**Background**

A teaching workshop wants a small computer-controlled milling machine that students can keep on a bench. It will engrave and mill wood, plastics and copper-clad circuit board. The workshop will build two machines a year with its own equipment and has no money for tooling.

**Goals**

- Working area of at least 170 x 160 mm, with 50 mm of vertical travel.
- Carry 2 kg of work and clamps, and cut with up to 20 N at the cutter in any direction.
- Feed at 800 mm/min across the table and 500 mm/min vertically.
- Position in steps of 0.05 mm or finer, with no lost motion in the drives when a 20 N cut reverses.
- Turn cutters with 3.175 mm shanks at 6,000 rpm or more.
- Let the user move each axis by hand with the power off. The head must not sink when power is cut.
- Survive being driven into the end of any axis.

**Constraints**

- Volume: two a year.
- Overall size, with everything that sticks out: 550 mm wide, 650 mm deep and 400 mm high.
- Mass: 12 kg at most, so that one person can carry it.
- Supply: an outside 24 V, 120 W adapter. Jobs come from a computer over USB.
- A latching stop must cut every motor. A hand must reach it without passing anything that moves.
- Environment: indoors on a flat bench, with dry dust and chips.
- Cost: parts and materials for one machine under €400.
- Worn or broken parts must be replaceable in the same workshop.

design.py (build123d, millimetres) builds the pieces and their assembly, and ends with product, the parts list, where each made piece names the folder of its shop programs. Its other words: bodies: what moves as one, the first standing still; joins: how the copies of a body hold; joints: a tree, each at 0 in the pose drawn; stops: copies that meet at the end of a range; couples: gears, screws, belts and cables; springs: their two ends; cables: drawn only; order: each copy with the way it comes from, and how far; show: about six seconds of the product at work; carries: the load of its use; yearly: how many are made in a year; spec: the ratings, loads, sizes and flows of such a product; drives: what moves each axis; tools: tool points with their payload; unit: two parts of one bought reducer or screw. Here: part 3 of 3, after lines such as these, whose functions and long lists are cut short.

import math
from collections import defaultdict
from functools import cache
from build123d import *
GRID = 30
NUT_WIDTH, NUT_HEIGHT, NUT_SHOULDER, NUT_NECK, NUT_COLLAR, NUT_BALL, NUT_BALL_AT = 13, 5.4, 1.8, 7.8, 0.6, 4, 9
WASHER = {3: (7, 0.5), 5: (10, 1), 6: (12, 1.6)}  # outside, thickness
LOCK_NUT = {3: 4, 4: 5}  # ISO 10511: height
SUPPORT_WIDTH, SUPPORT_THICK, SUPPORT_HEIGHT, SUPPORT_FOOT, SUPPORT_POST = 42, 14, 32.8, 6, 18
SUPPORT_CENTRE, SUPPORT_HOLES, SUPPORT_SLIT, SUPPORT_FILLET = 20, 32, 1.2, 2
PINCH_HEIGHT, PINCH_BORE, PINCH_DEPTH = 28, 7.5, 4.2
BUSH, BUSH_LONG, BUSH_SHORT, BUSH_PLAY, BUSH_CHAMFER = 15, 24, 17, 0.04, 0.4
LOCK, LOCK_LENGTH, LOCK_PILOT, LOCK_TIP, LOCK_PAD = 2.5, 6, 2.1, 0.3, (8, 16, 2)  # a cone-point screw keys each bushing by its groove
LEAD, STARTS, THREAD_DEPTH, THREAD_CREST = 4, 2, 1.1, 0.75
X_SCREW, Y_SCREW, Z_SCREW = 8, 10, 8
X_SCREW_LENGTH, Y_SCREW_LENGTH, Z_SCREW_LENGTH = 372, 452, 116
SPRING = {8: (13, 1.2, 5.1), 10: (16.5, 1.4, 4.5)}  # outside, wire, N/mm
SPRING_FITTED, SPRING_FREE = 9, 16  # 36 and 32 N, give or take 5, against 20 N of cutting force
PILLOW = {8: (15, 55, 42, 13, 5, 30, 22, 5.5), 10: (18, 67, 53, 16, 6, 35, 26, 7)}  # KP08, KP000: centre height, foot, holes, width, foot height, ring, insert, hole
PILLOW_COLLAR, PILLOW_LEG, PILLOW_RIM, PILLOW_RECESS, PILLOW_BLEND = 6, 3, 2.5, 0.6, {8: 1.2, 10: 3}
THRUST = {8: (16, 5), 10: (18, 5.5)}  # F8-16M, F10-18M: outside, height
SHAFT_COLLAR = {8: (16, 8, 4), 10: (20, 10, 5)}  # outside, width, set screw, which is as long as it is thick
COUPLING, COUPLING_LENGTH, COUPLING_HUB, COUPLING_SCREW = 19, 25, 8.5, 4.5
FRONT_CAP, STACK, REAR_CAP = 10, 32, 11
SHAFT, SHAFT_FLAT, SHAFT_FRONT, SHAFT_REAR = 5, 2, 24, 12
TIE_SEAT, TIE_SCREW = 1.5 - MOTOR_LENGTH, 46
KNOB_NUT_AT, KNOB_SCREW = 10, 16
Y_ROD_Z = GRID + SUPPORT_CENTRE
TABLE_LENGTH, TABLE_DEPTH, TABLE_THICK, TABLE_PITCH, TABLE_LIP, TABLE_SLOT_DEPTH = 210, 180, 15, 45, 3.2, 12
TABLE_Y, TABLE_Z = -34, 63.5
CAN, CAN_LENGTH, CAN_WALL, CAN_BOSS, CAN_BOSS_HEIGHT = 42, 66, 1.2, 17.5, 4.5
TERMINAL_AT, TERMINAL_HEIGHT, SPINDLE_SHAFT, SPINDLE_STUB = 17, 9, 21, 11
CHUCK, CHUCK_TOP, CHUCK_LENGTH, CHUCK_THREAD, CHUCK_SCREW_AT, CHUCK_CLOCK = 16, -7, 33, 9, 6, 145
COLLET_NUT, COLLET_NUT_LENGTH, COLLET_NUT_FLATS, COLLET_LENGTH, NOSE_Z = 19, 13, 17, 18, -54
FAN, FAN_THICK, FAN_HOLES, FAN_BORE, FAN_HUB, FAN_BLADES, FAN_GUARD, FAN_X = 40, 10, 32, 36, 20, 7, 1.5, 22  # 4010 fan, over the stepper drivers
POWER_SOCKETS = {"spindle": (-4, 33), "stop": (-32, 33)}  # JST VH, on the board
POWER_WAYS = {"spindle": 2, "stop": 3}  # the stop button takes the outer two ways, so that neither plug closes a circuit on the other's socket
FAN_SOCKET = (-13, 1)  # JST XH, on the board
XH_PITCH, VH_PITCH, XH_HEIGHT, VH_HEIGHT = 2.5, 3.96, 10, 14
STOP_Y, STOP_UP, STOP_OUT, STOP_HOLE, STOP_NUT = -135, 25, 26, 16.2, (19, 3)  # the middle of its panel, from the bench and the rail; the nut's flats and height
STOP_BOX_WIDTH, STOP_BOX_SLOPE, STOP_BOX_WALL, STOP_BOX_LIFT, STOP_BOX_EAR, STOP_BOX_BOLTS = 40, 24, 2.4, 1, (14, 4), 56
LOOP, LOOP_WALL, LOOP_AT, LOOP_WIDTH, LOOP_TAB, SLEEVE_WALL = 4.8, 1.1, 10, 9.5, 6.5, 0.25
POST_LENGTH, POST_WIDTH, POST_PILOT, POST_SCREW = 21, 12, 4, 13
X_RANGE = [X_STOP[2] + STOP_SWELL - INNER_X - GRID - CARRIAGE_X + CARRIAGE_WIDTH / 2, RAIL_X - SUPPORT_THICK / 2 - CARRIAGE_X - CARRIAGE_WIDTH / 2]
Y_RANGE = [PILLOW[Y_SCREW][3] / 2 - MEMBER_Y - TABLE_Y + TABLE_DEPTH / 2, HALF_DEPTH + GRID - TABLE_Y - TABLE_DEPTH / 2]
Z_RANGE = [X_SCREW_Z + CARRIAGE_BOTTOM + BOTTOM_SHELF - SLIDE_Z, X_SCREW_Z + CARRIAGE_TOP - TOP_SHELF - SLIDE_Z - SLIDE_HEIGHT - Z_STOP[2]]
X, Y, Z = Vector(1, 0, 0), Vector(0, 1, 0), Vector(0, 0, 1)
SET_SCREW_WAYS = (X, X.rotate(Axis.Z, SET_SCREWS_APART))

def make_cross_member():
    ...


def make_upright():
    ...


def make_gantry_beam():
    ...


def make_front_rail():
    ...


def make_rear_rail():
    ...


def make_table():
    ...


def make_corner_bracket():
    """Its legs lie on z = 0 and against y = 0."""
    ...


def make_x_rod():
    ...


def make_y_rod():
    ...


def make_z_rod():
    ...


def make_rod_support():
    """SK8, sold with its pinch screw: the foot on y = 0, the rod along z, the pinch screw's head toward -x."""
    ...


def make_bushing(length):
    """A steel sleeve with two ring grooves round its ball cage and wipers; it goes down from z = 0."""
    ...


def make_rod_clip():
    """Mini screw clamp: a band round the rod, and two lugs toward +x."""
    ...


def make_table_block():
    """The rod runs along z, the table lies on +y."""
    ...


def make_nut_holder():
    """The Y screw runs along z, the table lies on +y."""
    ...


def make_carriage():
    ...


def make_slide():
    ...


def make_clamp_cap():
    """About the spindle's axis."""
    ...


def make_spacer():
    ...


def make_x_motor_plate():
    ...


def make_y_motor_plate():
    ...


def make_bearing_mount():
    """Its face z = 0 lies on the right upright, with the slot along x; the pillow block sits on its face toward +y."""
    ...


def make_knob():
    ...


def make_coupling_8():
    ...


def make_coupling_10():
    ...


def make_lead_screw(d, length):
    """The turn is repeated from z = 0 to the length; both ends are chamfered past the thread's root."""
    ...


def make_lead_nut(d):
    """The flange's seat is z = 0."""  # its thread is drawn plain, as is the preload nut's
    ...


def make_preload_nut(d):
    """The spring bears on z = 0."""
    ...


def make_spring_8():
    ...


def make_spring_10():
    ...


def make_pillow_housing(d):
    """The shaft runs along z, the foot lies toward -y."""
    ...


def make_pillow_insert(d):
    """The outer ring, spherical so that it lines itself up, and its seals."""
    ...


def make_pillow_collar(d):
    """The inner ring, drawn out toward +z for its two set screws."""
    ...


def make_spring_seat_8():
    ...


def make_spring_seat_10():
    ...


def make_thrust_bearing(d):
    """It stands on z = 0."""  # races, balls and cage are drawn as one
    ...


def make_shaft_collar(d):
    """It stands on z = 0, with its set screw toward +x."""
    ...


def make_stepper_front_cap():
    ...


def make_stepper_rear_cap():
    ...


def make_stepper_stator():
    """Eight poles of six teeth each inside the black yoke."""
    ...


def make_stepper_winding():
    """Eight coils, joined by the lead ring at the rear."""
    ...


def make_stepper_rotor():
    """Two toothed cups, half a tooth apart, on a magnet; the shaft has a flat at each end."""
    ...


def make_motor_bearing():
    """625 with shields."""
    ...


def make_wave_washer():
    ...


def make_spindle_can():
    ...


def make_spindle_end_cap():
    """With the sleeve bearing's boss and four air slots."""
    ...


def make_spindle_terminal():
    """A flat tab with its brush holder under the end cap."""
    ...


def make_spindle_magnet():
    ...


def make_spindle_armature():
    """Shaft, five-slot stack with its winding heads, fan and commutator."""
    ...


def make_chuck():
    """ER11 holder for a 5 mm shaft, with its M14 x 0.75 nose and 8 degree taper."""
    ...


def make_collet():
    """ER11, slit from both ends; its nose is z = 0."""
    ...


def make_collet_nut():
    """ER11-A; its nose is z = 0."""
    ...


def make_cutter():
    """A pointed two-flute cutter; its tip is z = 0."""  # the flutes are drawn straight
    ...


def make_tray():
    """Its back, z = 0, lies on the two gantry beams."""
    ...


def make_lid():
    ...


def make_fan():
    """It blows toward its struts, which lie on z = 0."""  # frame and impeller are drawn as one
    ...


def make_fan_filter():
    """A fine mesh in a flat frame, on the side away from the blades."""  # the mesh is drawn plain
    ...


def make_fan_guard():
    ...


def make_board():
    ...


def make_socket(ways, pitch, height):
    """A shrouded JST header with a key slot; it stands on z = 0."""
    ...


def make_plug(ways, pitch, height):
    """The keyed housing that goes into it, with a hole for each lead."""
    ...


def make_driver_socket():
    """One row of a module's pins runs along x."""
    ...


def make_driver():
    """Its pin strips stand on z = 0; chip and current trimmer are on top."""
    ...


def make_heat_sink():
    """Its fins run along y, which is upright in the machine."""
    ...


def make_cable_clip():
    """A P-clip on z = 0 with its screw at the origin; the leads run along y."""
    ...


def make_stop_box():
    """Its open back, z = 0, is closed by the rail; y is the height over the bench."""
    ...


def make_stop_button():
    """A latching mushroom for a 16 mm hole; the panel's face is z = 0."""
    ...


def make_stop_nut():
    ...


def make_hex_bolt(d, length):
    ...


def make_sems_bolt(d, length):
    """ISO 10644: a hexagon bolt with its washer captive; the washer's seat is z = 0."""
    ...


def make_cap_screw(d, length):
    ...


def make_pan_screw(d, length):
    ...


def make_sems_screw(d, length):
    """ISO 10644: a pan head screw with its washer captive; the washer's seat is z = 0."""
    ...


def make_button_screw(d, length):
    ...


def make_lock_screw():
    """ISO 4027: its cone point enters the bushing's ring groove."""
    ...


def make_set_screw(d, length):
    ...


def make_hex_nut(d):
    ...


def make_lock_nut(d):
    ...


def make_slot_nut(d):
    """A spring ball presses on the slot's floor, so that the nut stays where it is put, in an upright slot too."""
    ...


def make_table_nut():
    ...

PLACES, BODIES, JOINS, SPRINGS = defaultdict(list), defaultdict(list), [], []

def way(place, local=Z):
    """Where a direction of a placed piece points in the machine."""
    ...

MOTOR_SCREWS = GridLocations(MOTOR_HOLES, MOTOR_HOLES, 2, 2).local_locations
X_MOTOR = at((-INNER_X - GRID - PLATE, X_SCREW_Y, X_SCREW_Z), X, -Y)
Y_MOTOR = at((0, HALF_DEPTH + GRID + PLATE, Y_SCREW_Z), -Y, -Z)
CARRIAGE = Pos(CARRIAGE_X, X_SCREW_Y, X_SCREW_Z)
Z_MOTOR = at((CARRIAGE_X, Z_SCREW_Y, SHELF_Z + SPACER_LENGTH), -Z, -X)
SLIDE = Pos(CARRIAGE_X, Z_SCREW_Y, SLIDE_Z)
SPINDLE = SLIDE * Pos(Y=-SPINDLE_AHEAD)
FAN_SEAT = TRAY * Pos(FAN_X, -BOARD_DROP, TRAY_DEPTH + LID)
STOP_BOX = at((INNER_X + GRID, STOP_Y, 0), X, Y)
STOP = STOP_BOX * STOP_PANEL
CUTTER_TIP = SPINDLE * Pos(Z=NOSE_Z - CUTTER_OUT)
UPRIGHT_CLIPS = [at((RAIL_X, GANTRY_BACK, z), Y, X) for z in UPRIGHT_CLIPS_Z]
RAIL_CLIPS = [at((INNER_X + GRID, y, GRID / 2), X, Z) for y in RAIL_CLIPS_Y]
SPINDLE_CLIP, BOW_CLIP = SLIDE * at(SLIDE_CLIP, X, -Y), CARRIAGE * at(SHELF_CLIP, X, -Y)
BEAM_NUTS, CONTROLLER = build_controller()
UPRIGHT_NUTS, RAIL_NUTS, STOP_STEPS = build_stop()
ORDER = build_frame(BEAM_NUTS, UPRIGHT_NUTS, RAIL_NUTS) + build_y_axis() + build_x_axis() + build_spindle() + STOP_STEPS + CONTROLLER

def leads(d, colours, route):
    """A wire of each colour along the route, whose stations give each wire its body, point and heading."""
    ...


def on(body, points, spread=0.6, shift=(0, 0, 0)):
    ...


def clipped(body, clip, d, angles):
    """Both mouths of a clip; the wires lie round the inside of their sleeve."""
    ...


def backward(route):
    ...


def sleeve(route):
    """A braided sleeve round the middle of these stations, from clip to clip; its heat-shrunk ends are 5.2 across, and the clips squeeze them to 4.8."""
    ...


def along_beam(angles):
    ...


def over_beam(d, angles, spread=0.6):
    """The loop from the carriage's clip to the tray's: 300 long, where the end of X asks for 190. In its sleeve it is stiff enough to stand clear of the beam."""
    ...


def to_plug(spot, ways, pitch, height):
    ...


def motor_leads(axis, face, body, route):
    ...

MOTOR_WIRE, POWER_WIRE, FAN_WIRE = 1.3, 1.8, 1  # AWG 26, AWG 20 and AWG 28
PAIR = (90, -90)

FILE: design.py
# The X leads hang in a hank beside the upright; the Z leads arch down and lie round their motor.
X_ROUTE = (on("frame", [(-224, 61, 198), (-222, 57, 182), (-214, 62, 162), (-211, 66, 147), (-215, 72, 134), (-227, 82, 127)], 0.8)
           + on("frame", [(-241, 96, 125), (-250, 112, 131), (-238, 120, 138), (-221, 112, 127), (-207, 102, 112), (-214, 96, 102), (-230, 102, 112), (-244, 114, 114), (-241, 120, 95),
                          (-226, 122, 80), (-203, 130, 82)], 2.2)
           + on("frame", [(-180, 148, 96), (-158, 152, 115), (-148, 146, 140), (-144, 145, 178), (-136, 144, 201)]) + along_beam((-67, -22, 23, 68))
           + on("frame", [(12, 150, 207), (17, 164, 207), (26, 170, 207), (39, 170, 208)]))  # behind the frame
Y_ROUTE = (on("frame", [(-6, 282, 19), (-20, 276, 21), (-26, 262, 30), (-28, 246, 31), (-38, 233, 24), (-70, 229, 22), (-108, 229, 24), (-124, 220, 38), (-129, 185, 62), (-130, 150, 105),
                        (-135, 146, 165), (-133, 145, 196)]) + along_beam((113, 158, 203, 248))
           + on("frame", [(12, 150, 202), (17, 164, 201), (26, 170, 201), (48, 171, 200), (64, 170, 204)]))  # behind the frame
Z_ROUTE = (on("carriage", [(-19, 47, 339), (-27, 48, 346), (-37, 49, 347), (-44, 52, 338), (-47, 58, 322), (-48, 66, 302), (-46, 75, 288), (-37, 83, 287), (-24, 85, 290), (1, 82, 297), (25, 76, 298),
                           (42, 66, 298), (47, 48, 298), (38, 27, 293), (14, 19, 289), (-9, 20, 288), (-24, 27, 288), (-33, 45, 287)], 1)
           + on("carriage", [(-27, 66, 287), (-8, 76, 287), (14, 80, 294), (33, 77, 313), (43, 80, 332)])
           + over_beam(MOTOR_WIRE, (105, 155, 205, 255)) + on("frame", [(70, 170, 287), (59, 170, 281)]))  # behind the motor
# The spindle's leads are clipped to the slide, and a sleeved bow beside the carriage takes the travel of Z.
SPINDLE_BOW = (clipped("slide", SPINDLE_CLIP, POWER_WIRE, PAIR) + on("slide", [(52.5, 23, 194), (53.5, 29, 180)], 0.5)
               + on("carriage", [(54, 41, 175), (53.5, 53, 180), (53, 59, 195), (54.5, 54, 231)], 0.5) + backward(clipped("carriage", BOW_CLIP, POWER_WIRE, PAIR)))
SPINDLE_ROUTE = ([[("slide", (SPINDLE * Pos(s * TERMINAL_AT, 0, CAN_LENGTH + TERMINAL_HEIGHT)).position, Z) for s in (1, -1)]]
                 + [[("slide", Vector(point), None) for point in pair] for pair in (((29, 7, 265), (-2, 9, 268)), ((34, 11, 268), (8, 13, 269)), ((40, 15, 266), (30, 16, 266)))]
                 + on("slide", [(45, 18, 255), (52, 22, 234)], 0.7) + SPINDLE_BOW + on("carriage", [(52, 60, 302), (48, 72, 326)], 0.7)
                 + over_beam(POWER_WIRE, (45, -45), 0.5) + on("frame", [(75, 173, 283), (79, 172, 279)], 0.8))
# The stop button's leads run from their plug down the back of the right upright and forward along the rail.
STOP_RUN = (clipped("frame", UPRIGHT_CLIPS[0], POWER_WIRE, PAIR) + clipped("frame", UPRIGHT_CLIPS[1], POWER_WIRE, PAIR)
            + on("frame", [(167, 143, 98), (169, 136, 70), (169, 126, 42), (169, 108, 27)], 0.5)
            + clipped("frame", RAIL_CLIPS[0], POWER_WIRE, PAIR) + clipped("frame", RAIL_CLIPS[1], POWER_WIRE, PAIR))
STOP_ROUTE = ([[("frame", Vector(x, 172, 281), None) for x in (115.5, 110)]] + on("frame", [(118, 173, 289), (126, 169, 295), (138, 169, 296), (152, 159, 293), (159, 147, 283)], 0.7) + STOP_RUN
              + [[("frame", (STOP_BOX * Pos(STOP_BOX_WIDTH / 2, GRID / 2 + LOOP_AT, 3.5 + s)).position, -Y) for s in (1, -1)]]
              + on("frame", [(168, STOP_Y + 12, 24), (167, STOP_Y + 3, 18)], 0.6)
              + [[("frame", (STOP * Pos(s * 3.5, 1.4, -25)).position, way(STOP, -Y)) for s in (1, -1)]])
# The fan's leads pass the nearest vent, and are long enough to lift the lid and reach their plug.
FAN_ROUTE = ([[("frame", (FAN_SEAT * Pos(-FAN / 2, 12 + s * 0.6, 3)).position, X) for s in (1, -1)]]
             + on("frame", [(87, 183, 256), (91, 177, 256), (95, 170, 260), (103, 168, 262), (107, 168, 254), (101, 168, 247), (95, 166, 245)], 0.4))

# Rails: 24 V 5 A from an outside adapter into the board's 5.5 x 2.5 socket, through a 5 A fuse; 4.4 A at most in all.
#   Motor rail, 24 V, 3.4 A in work and 4.3 A at most, on 770 uF: through the normally closed stop button (two 1.8 leads, three-way VH plug), which cuts all four motors.
#   Logic, 9 V and 5 V, 60 mA: an L7809 ahead of the button feeds the Arduino Nano; its input A0 reads the motor rail through a 4 ms filter. G-code comes by USB.
#   Fan, 24 V, 60 mA: ahead of the button, two 1.0 leads, XH plug. It blows on the drivers, and the air leaves by the vents and notches.
# X, Y and Z steppers: a plug-in A4988 with its heat sink each, set to 1.3 A peak, which is 0.92 A rms a phase at sixteenth steps; four 1.3 leads, XH plug (3 A).
#   A driver then loses 1.5 W and its chip should stay under 90 C, to be measured with the fan's filter in place; a motor loses 5 W and stays near 55 C.
# Spindle, 2.5 A in work: a DRV8874 chops it at 3.4 A, so that the 1.5 ohm winding takes no more at the start or in a stall; two 1.8 leads, two-way VH plug (10 A).
# There are no brakes, encoders or limit switches.
CABLES = [
    *motor_leads("X", X_MOTOR, "frame", X_ROUTE),
    *motor_leads("Y", Y_MOTOR, "frame", Y_ROUTE),
    *motor_leads("Z", Z_MOTOR, "carriage", Z_ROUTE),
    *leads(POWER_WIRE, ("#c8302c", "black"), SPINDLE_ROUTE + to_plug(POWER_SOCKETS["spindle"], 2, VH_PITCH, VH_HEIGHT)),
    *leads(POWER_WIRE, ("#c8302c", "#c8302c"), backward(to_plug(POWER_SOCKETS["stop"], 2, (POWER_WAYS["stop"] - 1) * VH_PITCH, VH_HEIGHT)) + STOP_ROUTE),
    *leads(FAN_WIRE, ("#c8302c", "black"), FAN_ROUTE + to_plug(FAN_SOCKET, 2, XH_PITCH, XH_HEIGHT)),
    *sleeve(over_beam(MOTOR_WIRE, PAIR)),
    *sleeve(along_beam(PAIR)),
    *sleeve(SPINDLE_BOW),
    *sleeve(STOP_RUN),
]


def copies(piece, shape):
    return [place * shape for place in PLACES[piece]]


if __name__ == "__main__":
    assembly = Compound(children=[
        *copies("Upright", make_upright()),  # Upright
        *copies("Gantry beam", make_gantry_beam()),  # Gantry beam
        *copies("Front rail", make_front_rail()),  # Front rail
        *copies("Rear rail", make_rear_rail()),  # Rear rail
        *copies("Cross member", make_cross_member()),  # Cross member
        *copies("Corner bracket", make_corner_bracket()),  # Corner bracket
        *copies("Table", make_table()),  # Table
        *copies("Table block", make_table_block()),  # Table block
        *copies("Nut holder", make_nut_holder()),  # Nut holder
        *copies("Rod support", make_rod_support()),  # Rod support
        *copies("X rod", make_x_rod()),  # X rod
        *copies("Y rod", make_y_rod()),  # Y rod
        *copies("Z rod", make_z_rod()),  # Z rod
        *copies("Bushing", make_bushing(BUSH_LONG)),  # Bushing
        *copies("Short bushing", make_bushing(BUSH_SHORT)),  # Short bushing
        *copies("Rod clip", make_rod_clip()),  # Rod clip
        *copies("Carriage", make_carriage()),  # Carriage
        *copies("Slide", make_slide()),  # Slide
        *copies("Clamp cap", make_clamp_cap()),  # Clamp cap
        *copies("Motor spacer", make_spacer()),  # Motor spacer
        *copies("X motor plate", make_x_motor_plate()),  # X motor plate
        *copies("Y motor plate", make_y_motor_plate()),  # Y motor plate
        *copies("Bearing mount", make_bearing_mount()),  # Bearing mount
        *copies("Knob", make_knob()),  # Knob
        *copies("Coupling 8", make_coupling_8()),  # Coupling 8
        *copies("Coupling 10", make_coupling_10()),  # Coupling 10
        *copies("X lead screw", make_lead_screw(X_SCREW, X_SCREW_LENGTH)),  # X lead screw
        *copies("X lead nut", make_lead_nut(X_SCREW)),  # X lead nut
        *copies("X preload nut", make_preload_nut(X_SCREW)),  # X preload nut
        *copies("Y lead screw", make_lead_screw(Y_SCREW, Y_SCREW_LENGTH)),  # Y lead screw
        *copies("Y lead nut", make_lead_nut(Y_SCREW)),  # Y lead nut
        *copies("Y preload nut", make_preload_nut(Y_SCREW)),  # Y preload nut
        *copies("Z lead screw", make_lead_screw(Z_SCREW, Z_SCREW_LENGTH)),  # Z lead screw
        *copies("Z lead nut", make_lead_nut(Z_SCREW)),  # Z lead nut
        *copies("Z preload nut", make_preload_nut(Z_SCREW)),  # Z preload nut
        *copies("Spring 8", make_spring_8()),  # Spring 8
        *copies("Spring 10", make_spring_10()),  # Spring 10
        *copies("KP08 housing", make_pillow_housing(X_SCREW)),  # KP08 housing
        *copies("KP08 insert", make_pillow_insert(X_SCREW)),  # KP08 insert
        *copies("KP08 collar", make_pillow_collar(X_SCREW)),  # KP08 collar
        *copies("KP000 housing", make_pillow_housing(Y_SCREW)),  # KP000 housing
        *copies("KP000 insert", make_pillow_insert(Y_SCREW)),  # KP000 insert
        *copies("KP000 collar", make_pillow_collar(Y_SCREW)),  # KP000 collar
        *copies("Spring seat 8", make_spring_seat_8()),  # Spring seat 8
        *copies("Spring seat 10", make_spring_seat_10()),  # Spring seat 10
        *copies("Thrust bearing 8", make_thrust_bearing(X_SCREW)),  # Thrust bearing 8
        *copies("Thrust bearing 10", make_thrust_bearing(Y_SCREW)),  # Thrust bearing 10
        *copies("Shaft collar 8", make_shaft_collar(X_SCREW)),  # Shaft collar 8
        *copies("Shaft collar 10", make_shaft_collar(Y_SCREW)),  # Shaft collar 10
        *copies("Stepper front cap", make_stepper_front_cap()),  # Stepper front cap
        *copies("Stepper stator", make_stepper_stator()),  # Stepper stator
        *copies("Stepper winding", make_stepper_winding()),  # Stepper winding
        *copies("Stepper rear cap", make_stepper_rear_cap()),  # Stepper rear cap
        *copies("Stepper rotor", make_stepper_rotor()),  # Stepper rotor
        *copies("Stepper bearing", make_motor_bearing()),  # Stepper bearing
        *copies("Stepper wave washer", make_wave_washer()),  # Stepper wave washer
        *copies("Stepper tie screw", make_pan_screw(3, TIE_SCREW)),  # Stepper tie screw
        *copies("Spindle can", make_spindle_can()),  # Spindle can
        *copies("Spindle end cap", make_spindle_end_cap()),  # Spindle end cap
        *copies("Spindle terminal", make_spindle_terminal()),  # Spindle terminal
        *copies("Spindle magnet", make_spindle_magnet()),  # Spindle magnet
        *copies("Spindle armature", make_spindle_armature()),  # Spindle armature
        *copies("Spindle bearing", make_motor_bearing()),  # Spindle bearing
        *copies("Chuck", make_chuck()),  # Chuck
        *copies("Collet", make_collet()),  # Collet
        *copies("Collet nut", make_collet_nut()),  # Collet nut
        *copies("Cutter", make_cutter()),  # Cutter
        *copies("Tray", make_tray()),  # Tray
        *copies("Lid", make_lid()),  # Lid
        *copies("Fan", make_fan()),  # Fan
        *copies("Fan filter", make_fan_filter()),  # Fan filter
        *copies("Fan guard", make_fan_guard()),  # Fan guard
        *copies("Board", make_board()),  # Board
        *copies("Motor socket", make_socket(4, XH_PITCH, XH_HEIGHT)),  # Motor socket
        *copies("Motor plug", make_plug(4, XH_PITCH, XH_HEIGHT)),  # Motor plug
        *copies("Power socket", make_socket(POWER_WAYS["spindle"], VH_PITCH, VH_HEIGHT)),  # Power socket
        *copies("Power plug", make_plug(POWER_WAYS["spindle"], VH_PITCH, VH_HEIGHT)),  # Power plug
        *copies("Stop socket", make_socket(POWER_WAYS["stop"], VH_PITCH, VH_HEIGHT)),  # Stop socket
        *copies("Stop plug", make_plug(POWER_WAYS["stop"], VH_PITCH, VH_HEIGHT)),  # Stop plug
        *copies("Fan socket", make_socket(2, XH_PITCH, XH_HEIGHT)),  # Fan socket
        *copies("Fan plug", make_plug(2, XH_PITCH, XH_HEIGHT)),  # Fan plug
        *copies("Driver socket", make_driver_socket()),  # Driver socket
        *copies("Driver", make_driver()),  # Driver
        *copies("Heat sink", make_heat_sink()),  # Heat sink
        *copies("Cable clip", make_cable_clip()),  # Cable clip
        *copies("Stop box", make_stop_box()),  # Stop box
        *copies("Stop button", make_stop_button()),  # Stop button
        *copies("Stop nut", make_stop_nut()),  # Stop nut
        *copies("Bolt M6x16", make_sems_bolt(6, 16)),  # Bolt M6x16
        *copies("Bolt M6x20", make_sems_bolt(6, 20)),  # Bolt M6x20
        *copies("Bolt M6x30", make_sems_bolt(6, 30)),  # Bolt M6x30
        *copies("Bolt M5x10", make_sems_bolt(5, 10)),  # Bolt M5x10
        *copies("Bolt M5x14", make_sems_bolt(5, 14)),  # Bolt M5x14
        *copies("Bolt M5x30", make_sems_bolt(5, 30)),  # Bolt M5x30
        *copies("Slot nut M6", make_slot_nut(6)),  # Slot nut M6
        *copies("Slot nut M5", make_slot_nut(5)),  # Slot nut M5
        *copies("Table nut", make_table_nut()),  # Table nut
        *copies("Pinch screw", make_cap_screw(4, 12)),  # Pinch screw
        *copies("Box screw", make_cap_screw(5, 12)),  # Box screw
        *copies("Pillow screw", make_pan_screw(5, 16)),  # Pillow screw
        *copies("Clamp screw", make_hex_bolt(4, 45)),  # Clamp screw
        *copies("Motor screw", make_sems_screw(3, 12)),  # Motor screw
        *copies("Fan screw", make_pan_screw(3, 20)),  # Fan screw
        *copies("Z motor screw", make_button_screw(3, 25)),  # Z motor screw
        *copies("Knob screw", make_pan_screw(3, KNOB_SCREW)),  # Knob screw
        *copies("Clip screw", make_pan_screw(3, 10)),  # Clip screw
        *copies("Tapping screw", make_pan_screw(2.9, 9.5)),  # Tapping screw
        *copies("Post screw", make_pan_screw(4.8, POST_SCREW)),  # Post screw
        *copies("Lock screw", make_lock_screw()),  # Lock screw
        *copies("Set screw M4x6", make_set_screw(4, 6)),  # Set screw M4x6
        *copies("Set screw M4x5", make_set_screw(4, 5)),  # Set screw M4x5
        *copies("Set screw M4x4", make_set_screw(4, 4)),  # Set screw M4x4
        *copies("Set screw M3x3", make_set_screw(3, 3)),  # Set screw M3x3
        *copies("Set screw M5x5", make_set_screw(5, 5)),  # Set screw M5x5
        *copies("Nut M3", make_hex_nut(3)),  # Nut M3
        *copies("Nut M5", make_hex_nut(5)),  # Nut M5
        *copies("Lock nut M3", make_lock_nut(3)),  # Lock nut M3
        *copies("Lock nut M4", make_lock_nut(4)),  # Lock nut M4
    ])


def made(folder, material, finish, **more):
    return {"folder": folder, "material": material, "finish": finish, **more}


def bought(name, material, finish, grams=None, threads=None):
    return {"bought": name, "material": material, "finish": finish} | ({"grams": grams} if grams else {}) | ({"threads": threads} if threads else {})


def thread(male, d, start, end, pitch=None):
    return {"male": male, "d": d, "pitch": pitch or {3: 0.5, 4: 0.7, 5: 0.8, 6: 1}[d], "from": list(start), "to": list(end)}


def sems(d, length, kind="hexagon bolt"):
    return bought(f"ISO 10644 {kind} M{d}x{length} with captive washer", "steel", "zinc steel", threads=[thread(True, d, (0, 0, 0), (0, 0, WASHER[d][1] - length))])


def screw_set(axis, d, length):
    name = f"lead screw Tr{d}x4(P2) x {length} with flange nut and preload nut"
    return {f"{axis} lead screw": bought(name, "stainless steel", "stainless steel"), f"{axis} lead nut": bought(name, "brass", "brass"), f"{axis} preload nut": bought(name, "brass", "brass")}

def pillow_unit(name, d):
    unit, z = f"{name} pillow block bearing, bore {d}", (PILLOW[d][3] + PILLOW_COLLAR) / 2
    holes = [thread(False, 3, side * (d / 2 + 2.5) + Z * z, side * d / 2 + Z * z) for side in (X, Y)]
    return {f"{name} housing": bought(unit, "zinc", "aluminium"),
            f"{name} insert": bought(unit, "steel", "blackened steel"),
            f"{name} collar": bought(unit, "steel", "steel", threads=holes)}


def coupling_unit(bore):
    holes = [thread(False, 4, side * COUPLING / 2 + Z * z, side * d / 2 + Z * z) for z, d in ((COUPLING_SCREW, SHAFT), (COUPLING_LENGTH - COUPLING_SCREW, bore)) for side in SET_SCREW_WAYS]
    return bought(f"flexible shaft coupling D{COUPLING} L{COUPLING_LENGTH}, bores {SHAFT} and {bore}, sold with its set screws", "aluminium", "aluminium", threads=holes)


def axis_drive(axis, number, rated, peak, speed):
    return {"joint": axis, "by": [f"Stepper stator-{number}", f"Stepper rotor-{number}"], "rated": rated, "peak": peak, "speed": speed, "brake": False}


PROFILE, TURNED, BLACK = ("aluminium 6063-T6", "aluminium"), ("aluminium 6061-T6", "aluminium"), ("PETG", "black plastic")
STEPPER = "NEMA 17 stepper motor, double shaft, 1.8 deg, 1.3 A, 0.45 Nm"
SPINDLE_MOTOR = "775 DC spindle motor 24 V 60 W 7000 rpm"
ER11 = "ER11 collet chuck for a 5 mm shaft"
DRIVER = "A4988 driver module 35 V 2 A with heat sink"
STOP_BUTTON = "emergency stop switch 16 mm, latching, normally closed, 24 V 6 A"
NECK_Z = CHUCK_TOP - CHUCK_LENGTH

product = {
    "name": "Desktop three-axis CNC milling machine",
    "yearly": 2,
    "pieces": {
        "Upright": made("upright", *PROFILE),
        "Gantry beam": made("gantry_beam", *PROFILE),
        "Front rail": made("front_rail", *PROFILE),
        "Rear rail": made("rear_rail", *PROFILE),
        "Cross member": made("cross_member", *PROFILE),
        "Table": made("table", *PROFILE),
        "Motor spacer": made("spacer", *TURNED),
        **{f"Spring seat {d}": made(f"spring_seat_{d}", *TURNED) for d in THRUST},
        **{f"{axis} rod": made(f"{axis.lower()}_rod", "hardened shaft steel", "steel") for axis in "XYZ"},
        **{name: made(name.lower().replace(" ", "_"), *BLACK)
           for name in ("Table block", "Nut holder", "Carriage", "Bearing mount", "Knob", "Tray")},
        # ASA keeps its grip on the warm motors.
        **{name: made(name.lower().replace(" ", "_"), "ASA", "black plastic") for name in ("Slide", "Clamp cap", "X motor plate", "Y motor plate")},
        "Stop box": made("stop_box", "PETG", "yellow plastic"),
        "Lid": made("lid", "acrylic", "clear"),
        "Board": made("board", "FR4", "green plastic"),
        "Corner bracket": bought("cast corner bracket for 30 series profile", "aluminium", "aluminium"),
        "Rod support": bought("SK8 shaft support", "aluminium", "aluminium", threads=[thread(False, 4, (SUPPORT_SLIT / 2, PINCH_HEIGHT, 0), (SUPPORT_POST / 2, PINCH_HEIGHT, 0))]),
        **{f"Coupling {d}": coupling_unit(d) for d in (X_SCREW, Y_SCREW)},
        **{f"Spring {d}": bought(f"stock compression spring {wire} x {outside} x {SPRING_FREE}, ends ground, {rate} N/mm", "spring steel", "steel") for d, (outside, wire, rate) in SPRING.items()},
        "Bushing": bought("LM8UU linear ball bushing", "steel", "blackened steel", 12),
        "Short bushing": bought("LM8SUU linear ball bushing", "steel", "blackened steel", 9),
        "Rod clip": bought("mini screw clamp 7-9 mm", "steel", "steel"),
        **screw_set("X", X_SCREW, X_SCREW_LENGTH),
        **screw_set("Y", Y_SCREW, Y_SCREW_LENGTH),
        **screw_set("Z", Z_SCREW, Z_SCREW_LENGTH),
        **pillow_unit("KP08", X_SCREW),
        **pillow_unit("KP000", Y_SCREW),
        **{f"Thrust bearing {d}": bought(f"F{d}-{outside}M thrust ball bearing", "steel", "steel") for d, (outside, _) in THRUST.items()},
        **{f"Shaft collar {d}": bought(f"shaft collar {d} x {outside} x {width}, sold with its set screw", "steel", "zinc steel",
                                       threads=[thread(False, screw, X * (outside / 2) + Z * (width / 2), X * (d / 2) + Z * (width / 2))])
           for d, (outside, width, screw) in SHAFT_COLLAR.items()},
        "Stepper front cap": bought(STEPPER, "aluminium", "aluminium", 34, [thread(False, 3, p.position, p.position - Z * FRONT_CAP) for p in MOTOR_SCREWS]),
        "Stepper stator": bought(STEPPER, "steel", "black paint", 195),
        "Stepper winding": bought(STEPPER, "copper", "copper", 40),
        "Stepper rear cap": bought(STEPPER, "aluminium", "aluminium", 29),
        "Stepper rotor": bought(STEPPER, "steel", "steel", 88),
        "Stepper bearing": bought(STEPPER, "steel", "steel", 5),
        "Stepper wave washer": bought(STEPPER, "steel", "blackened steel"),
        "Stepper tie screw": bought(STEPPER, "steel", "zinc steel"),
        "Spindle can": bought(SPINDLE_MOTOR, "steel", "zinc steel", 140),
        "Spindle end cap": bought(SPINDLE_MOTOR, "steel", "zinc steel", 25),
        "Spindle terminal": bought(SPINDLE_MOTOR, "brass", "brass", 3),
        "Spindle magnet": bought(SPINDLE_MOTOR, "ferrite", "blackened steel", 29),
        "Spindle armature": bought(SPINDLE_MOTOR, "steel", "steel", 150),
        "Spindle bearing": bought(SPINDLE_MOTOR, "steel", "steel", 5),
        "Chuck": bought(ER11, "steel", "steel", threads=[thread(False, 4, side * CHUCK / 2 + Z * (CHUCK_TOP - CHUCK_SCREW_AT), side * SHAFT / 2 + Z * (CHUCK_TOP - CHUCK_SCREW_AT)) for side in (X, -X)]
                        + [thread(True, 14, Z * NECK_Z, Z * (NECK_Z - CHUCK_THREAD), 0.75)]),
        "Collet": bought(ER11, "spring steel", "steel"),
        "Collet nut": bought(ER11, "steel", "blackened steel", threads=[thread(False, 14, Z * COLLET_NUT_LENGTH, Z * 4, 0.75)]),
        "Cutter": bought("carbide cutter 1.5 mm, shank 3.175", "carbide", "blackened steel"),
        "Motor socket": bought("JST XH socket, 4 pins, 3 A", "PA6", "white plastic"),
        "Motor plug": bought("JST XH plug, 4 pins, 3 A", "PA6", "white plastic"),
        "Power socket": bought("JST VH socket, 2 pins, 10 A", "PA6", "white plastic"),
        "Power plug": bought("JST VH plug, 2 pins, 10 A", "PA6", "white plastic"),
        "Stop socket": bought("JST VH socket, 3 pins, 10 A", "PA6", "white plastic"),
        "Stop plug": bought("JST VH plug, 3 pins, 10 A", "PA6", "white plastic"),
        "Fan socket": bought("JST XH socket, 2 pins, 3 A", "PA6", "white plastic"),
        "Fan plug": bought("JST XH plug, 2 pins, 3 A", "PA6", "white plastic"),
        "Fan": bought("axial fan 40 x 40 x 10, 24 V 1.4 W", "PBT-GF30", "black plastic", 14),
        "Fan filter": bought("dust filter for a 40 mm fan, fine nylon mesh in a 1 mm frame", "PA6", "black plastic"),
        "Fan guard": bought("finger guard for a 40 mm fan", "ABS", "black plastic"),
        "Driver socket": bought("female header, 8 pins, 2.54 pitch, 3 A", "PA6", "black plastic"),
        "Driver": bought(DRIVER, "FR4", "green plastic", 1.5),
        "Heat sink": bought(DRIVER, "aluminium", "aluminium"),
        "Cable clip": bought("nylon P-clip for 4.8 mm, hole 5.5", "PA6", "black plastic"),
        "Stop button": bought(STOP_BUTTON, "PA6", "red plastic", 14, [thread(True, 16, (0, 0, 0), (0, 0, -10), 1)]),
        "Stop nut": bought("panel nut M16x1", "PA6", "black plastic", threads=[thread(False, 16, (0, 0, 0), (0, 0, -STOP_NUT[1]), 1)]),
        **{f"Bolt M{d}x{length}": sems(d, length) for d, length in ((6, 16), (6, 20), (6, 30), (5, 10), (5, 14), (5, 30))},
        **{f"Slot nut M{d}": bought(f"T-slot nut M{d} with spring ball, slot 8", "steel", "blackened steel", threads=[thread(False, d, Z * NUT_COLLAR, Z * -NUT_HEIGHT)]) for d in (5, 6)},
        "Table nut": bought("T-slot nut M5, slot 8", "steel", "blackened steel", threads=[thread(False, 5, Z * NUT_COLLAR, Z * -NUT_HEIGHT)]),
        "Pinch screw": {"bought": "ISO4762 M4x12", "finish": "blackened steel"},
        "Box screw": {"bought": "ISO4762 M5x12"},
        "Pillow screw": {"bought": "ISO7045 M5x16"},
        "Clamp screw": {"bought": "ISO4017 M4x45"},
        "Motor screw": sems(3, 12, "pan head screw"),  # 0.25 Nm gives 14 MPa under the washer.
        "Fan screw": {"bought": "ISO7045 M3x20"},
        "Z motor screw": {"bought": "ISO7380 M3x25"},
        "Knob screw": {"bought": "ISO7045 M3x16"},
        "Clip screw": {"bought": "ISO7045 M3x10"},
        "Tapping screw": {"bought": "TAPPING 2.9x9.5"},
        "Post screw": {"bought": "TAPPING 4.8x13"},
        "Lock screw": bought("ISO 4027 cone-point set screw M2.5x6", "steel", "blackened steel", threads=[thread(True, LOCK, (0, 0, 0), (0, 0, 0.8 - LOCK_LENGTH), -0.45)]),
        # These all turn, and go in with medium thread locker, which is not listed as a join
        **{f"Set screw {size}": {"bought": f"ISO4026 {size}", "finish": "blackened steel"} for size in ("M4x6", "M4x5", "M4x4", "M3x3", "M5x5")},
        **{f"Nut M{d}": {"bought": f"ISO4032 M{d}"} for d in (3, 5)},
        **{f"Lock nut M{d}": {"bought": f"ISO10511 M{d}"} for d in LOCK_NUT},
    },
    "bodies": dict(BODIES),
    "joins": JOINS,
    "joints": [
        {"name": "y", "type": "slide", "on": "frame", "moves": "table", "at": [0, TABLE_Y, Y_ROD_Z], "axis": [0, 1, 0], "range": Y_RANGE},
        {"name": "x", "type": "slide", "on": "frame", "moves": "carriage", "at": CARRIAGE.position, "axis": [1, 0, 0], "range": X_RANGE},
        {"name": "z", "type": "slide", "on": "carriage", "moves": "slide", "at": SLIDE.position, "axis": [0, 0, 1], "range": Z_RANGE},
        {"name": "spindle", "type": "hinge", "on": "slide", "moves": "spindle", "at": SPINDLE.position, "axis": [0, 0, -1]},
        {"name": "y screw", "type": "hinge", "on": "frame", "moves": "y screw", "at": Y_MOTOR.position, "axis": [0, 1, 0]},
        {"name": "x screw", "type": "hinge", "on": "frame", "moves": "x screw", "at": X_MOTOR.position, "axis": [1, 0, 0]},
        {"name": "z screw", "type": "hinge", "on": "carriage", "moves": "z screw", "at": Z_MOTOR.position, "axis": [0, 0, 1]},
    ],
    "stops": [
        {"joint": "y", "at": Y_RANGE[0], "between": ["Table-1", "KP000 housing-1"]},
        {"joint": "y", "at": Y_RANGE[1], "between": ["Table-1", "Y motor plate-1"]},
        {"joint": "x", "at": X_RANGE[0], "between": ["Carriage-1", "X motor plate-1"]},
        {"joint": "x", "at": X_RANGE[1], "between": ["Carriage-1", "Rod support-6"]},
        {"joint": "z", "at": Z_RANGE[0], "between": ["Slide-1", "Carriage-1"]},
        {"joint": "z", "at": Z_RANGE[1], "between": ["Slide-1", "Carriage-1"]},
    ],
    "couples": [{"follows": f"{axis} screw", "drive": axis, "ratio": -360 / LEAD, "between": [f"{axis.upper()} lead screw-1", f"{axis.upper()} lead nut-1"], "unit": True} for axis in "yxz"],
    # Thrust from 0.25 Nm running and 0.32 Nm holding (0.707 of the motor's 0.45 at sixteenth steps), less 0.06 Nm of preload drag, at 45 % on Tr8 and 39 % on Tr10; the spindle gives 0.033 Nm an ampere over its 0.3 A idle.
    "drives": [
        axis_drive("y", 1, 115, 155, 16.7),
        axis_drive("z", 2, 135, 180, 10),
        axis_drive("x", 3, 135, 180, 16.7),
        {"joint": "spindle", "by": ["Spindle can-1", "Spindle armature-1"], "rated": 0.07, "peak": 0.1, "speed": 42000, "brake": False},
    ],
    "tools": [{"on": "Table-1", "at": [0, TABLE_Y, TABLE_Z + TABLE_THICK], "payload_kg": 2}, {"on": "Cutter-1", "at": CUTTER_TIP.position, "payload_kg": 0}],
    "carries": [{"on": ["Table-1"], "newtons": 20}],
    "springs": SPRINGS,
    "cables": CABLES,
    "order": ORDER,
    "show": [
        {"move": {"x": -80, "y": -20, "z": 15, "spindle": 720}, "seconds": 1},
        {"move": {"z": -30, "spindle": 1440}, "seconds": 0.7},
        {"move": {"x": 60, "spindle": 2520}, "seconds": 1.1, "steady": True},
        {"move": {"y": 100, "spindle": 3600}, "seconds": 1, "steady": True},
        {"move": {"x": -80, "spindle": 4680}, "seconds": 1.1, "steady": True},
        {"move": {"y": -20, "spindle": 5760}, "seconds": 1, "steady": True},
        {"move": {"z": 15, "spindle": 6480}, "seconds": 0.6},
        {"move": {"x": 0, "y": 0, "z": 0}, "seconds": 0.8},
    ],
    "spec": {
        "grams": 9800,
        "volts": 24,
        "watts": 120,
        "loads": [{"on": "Cutter-1", "newtons": 20, "way": [1, 0, 0], "at": CUTTER_TIP.position}],
    },
}
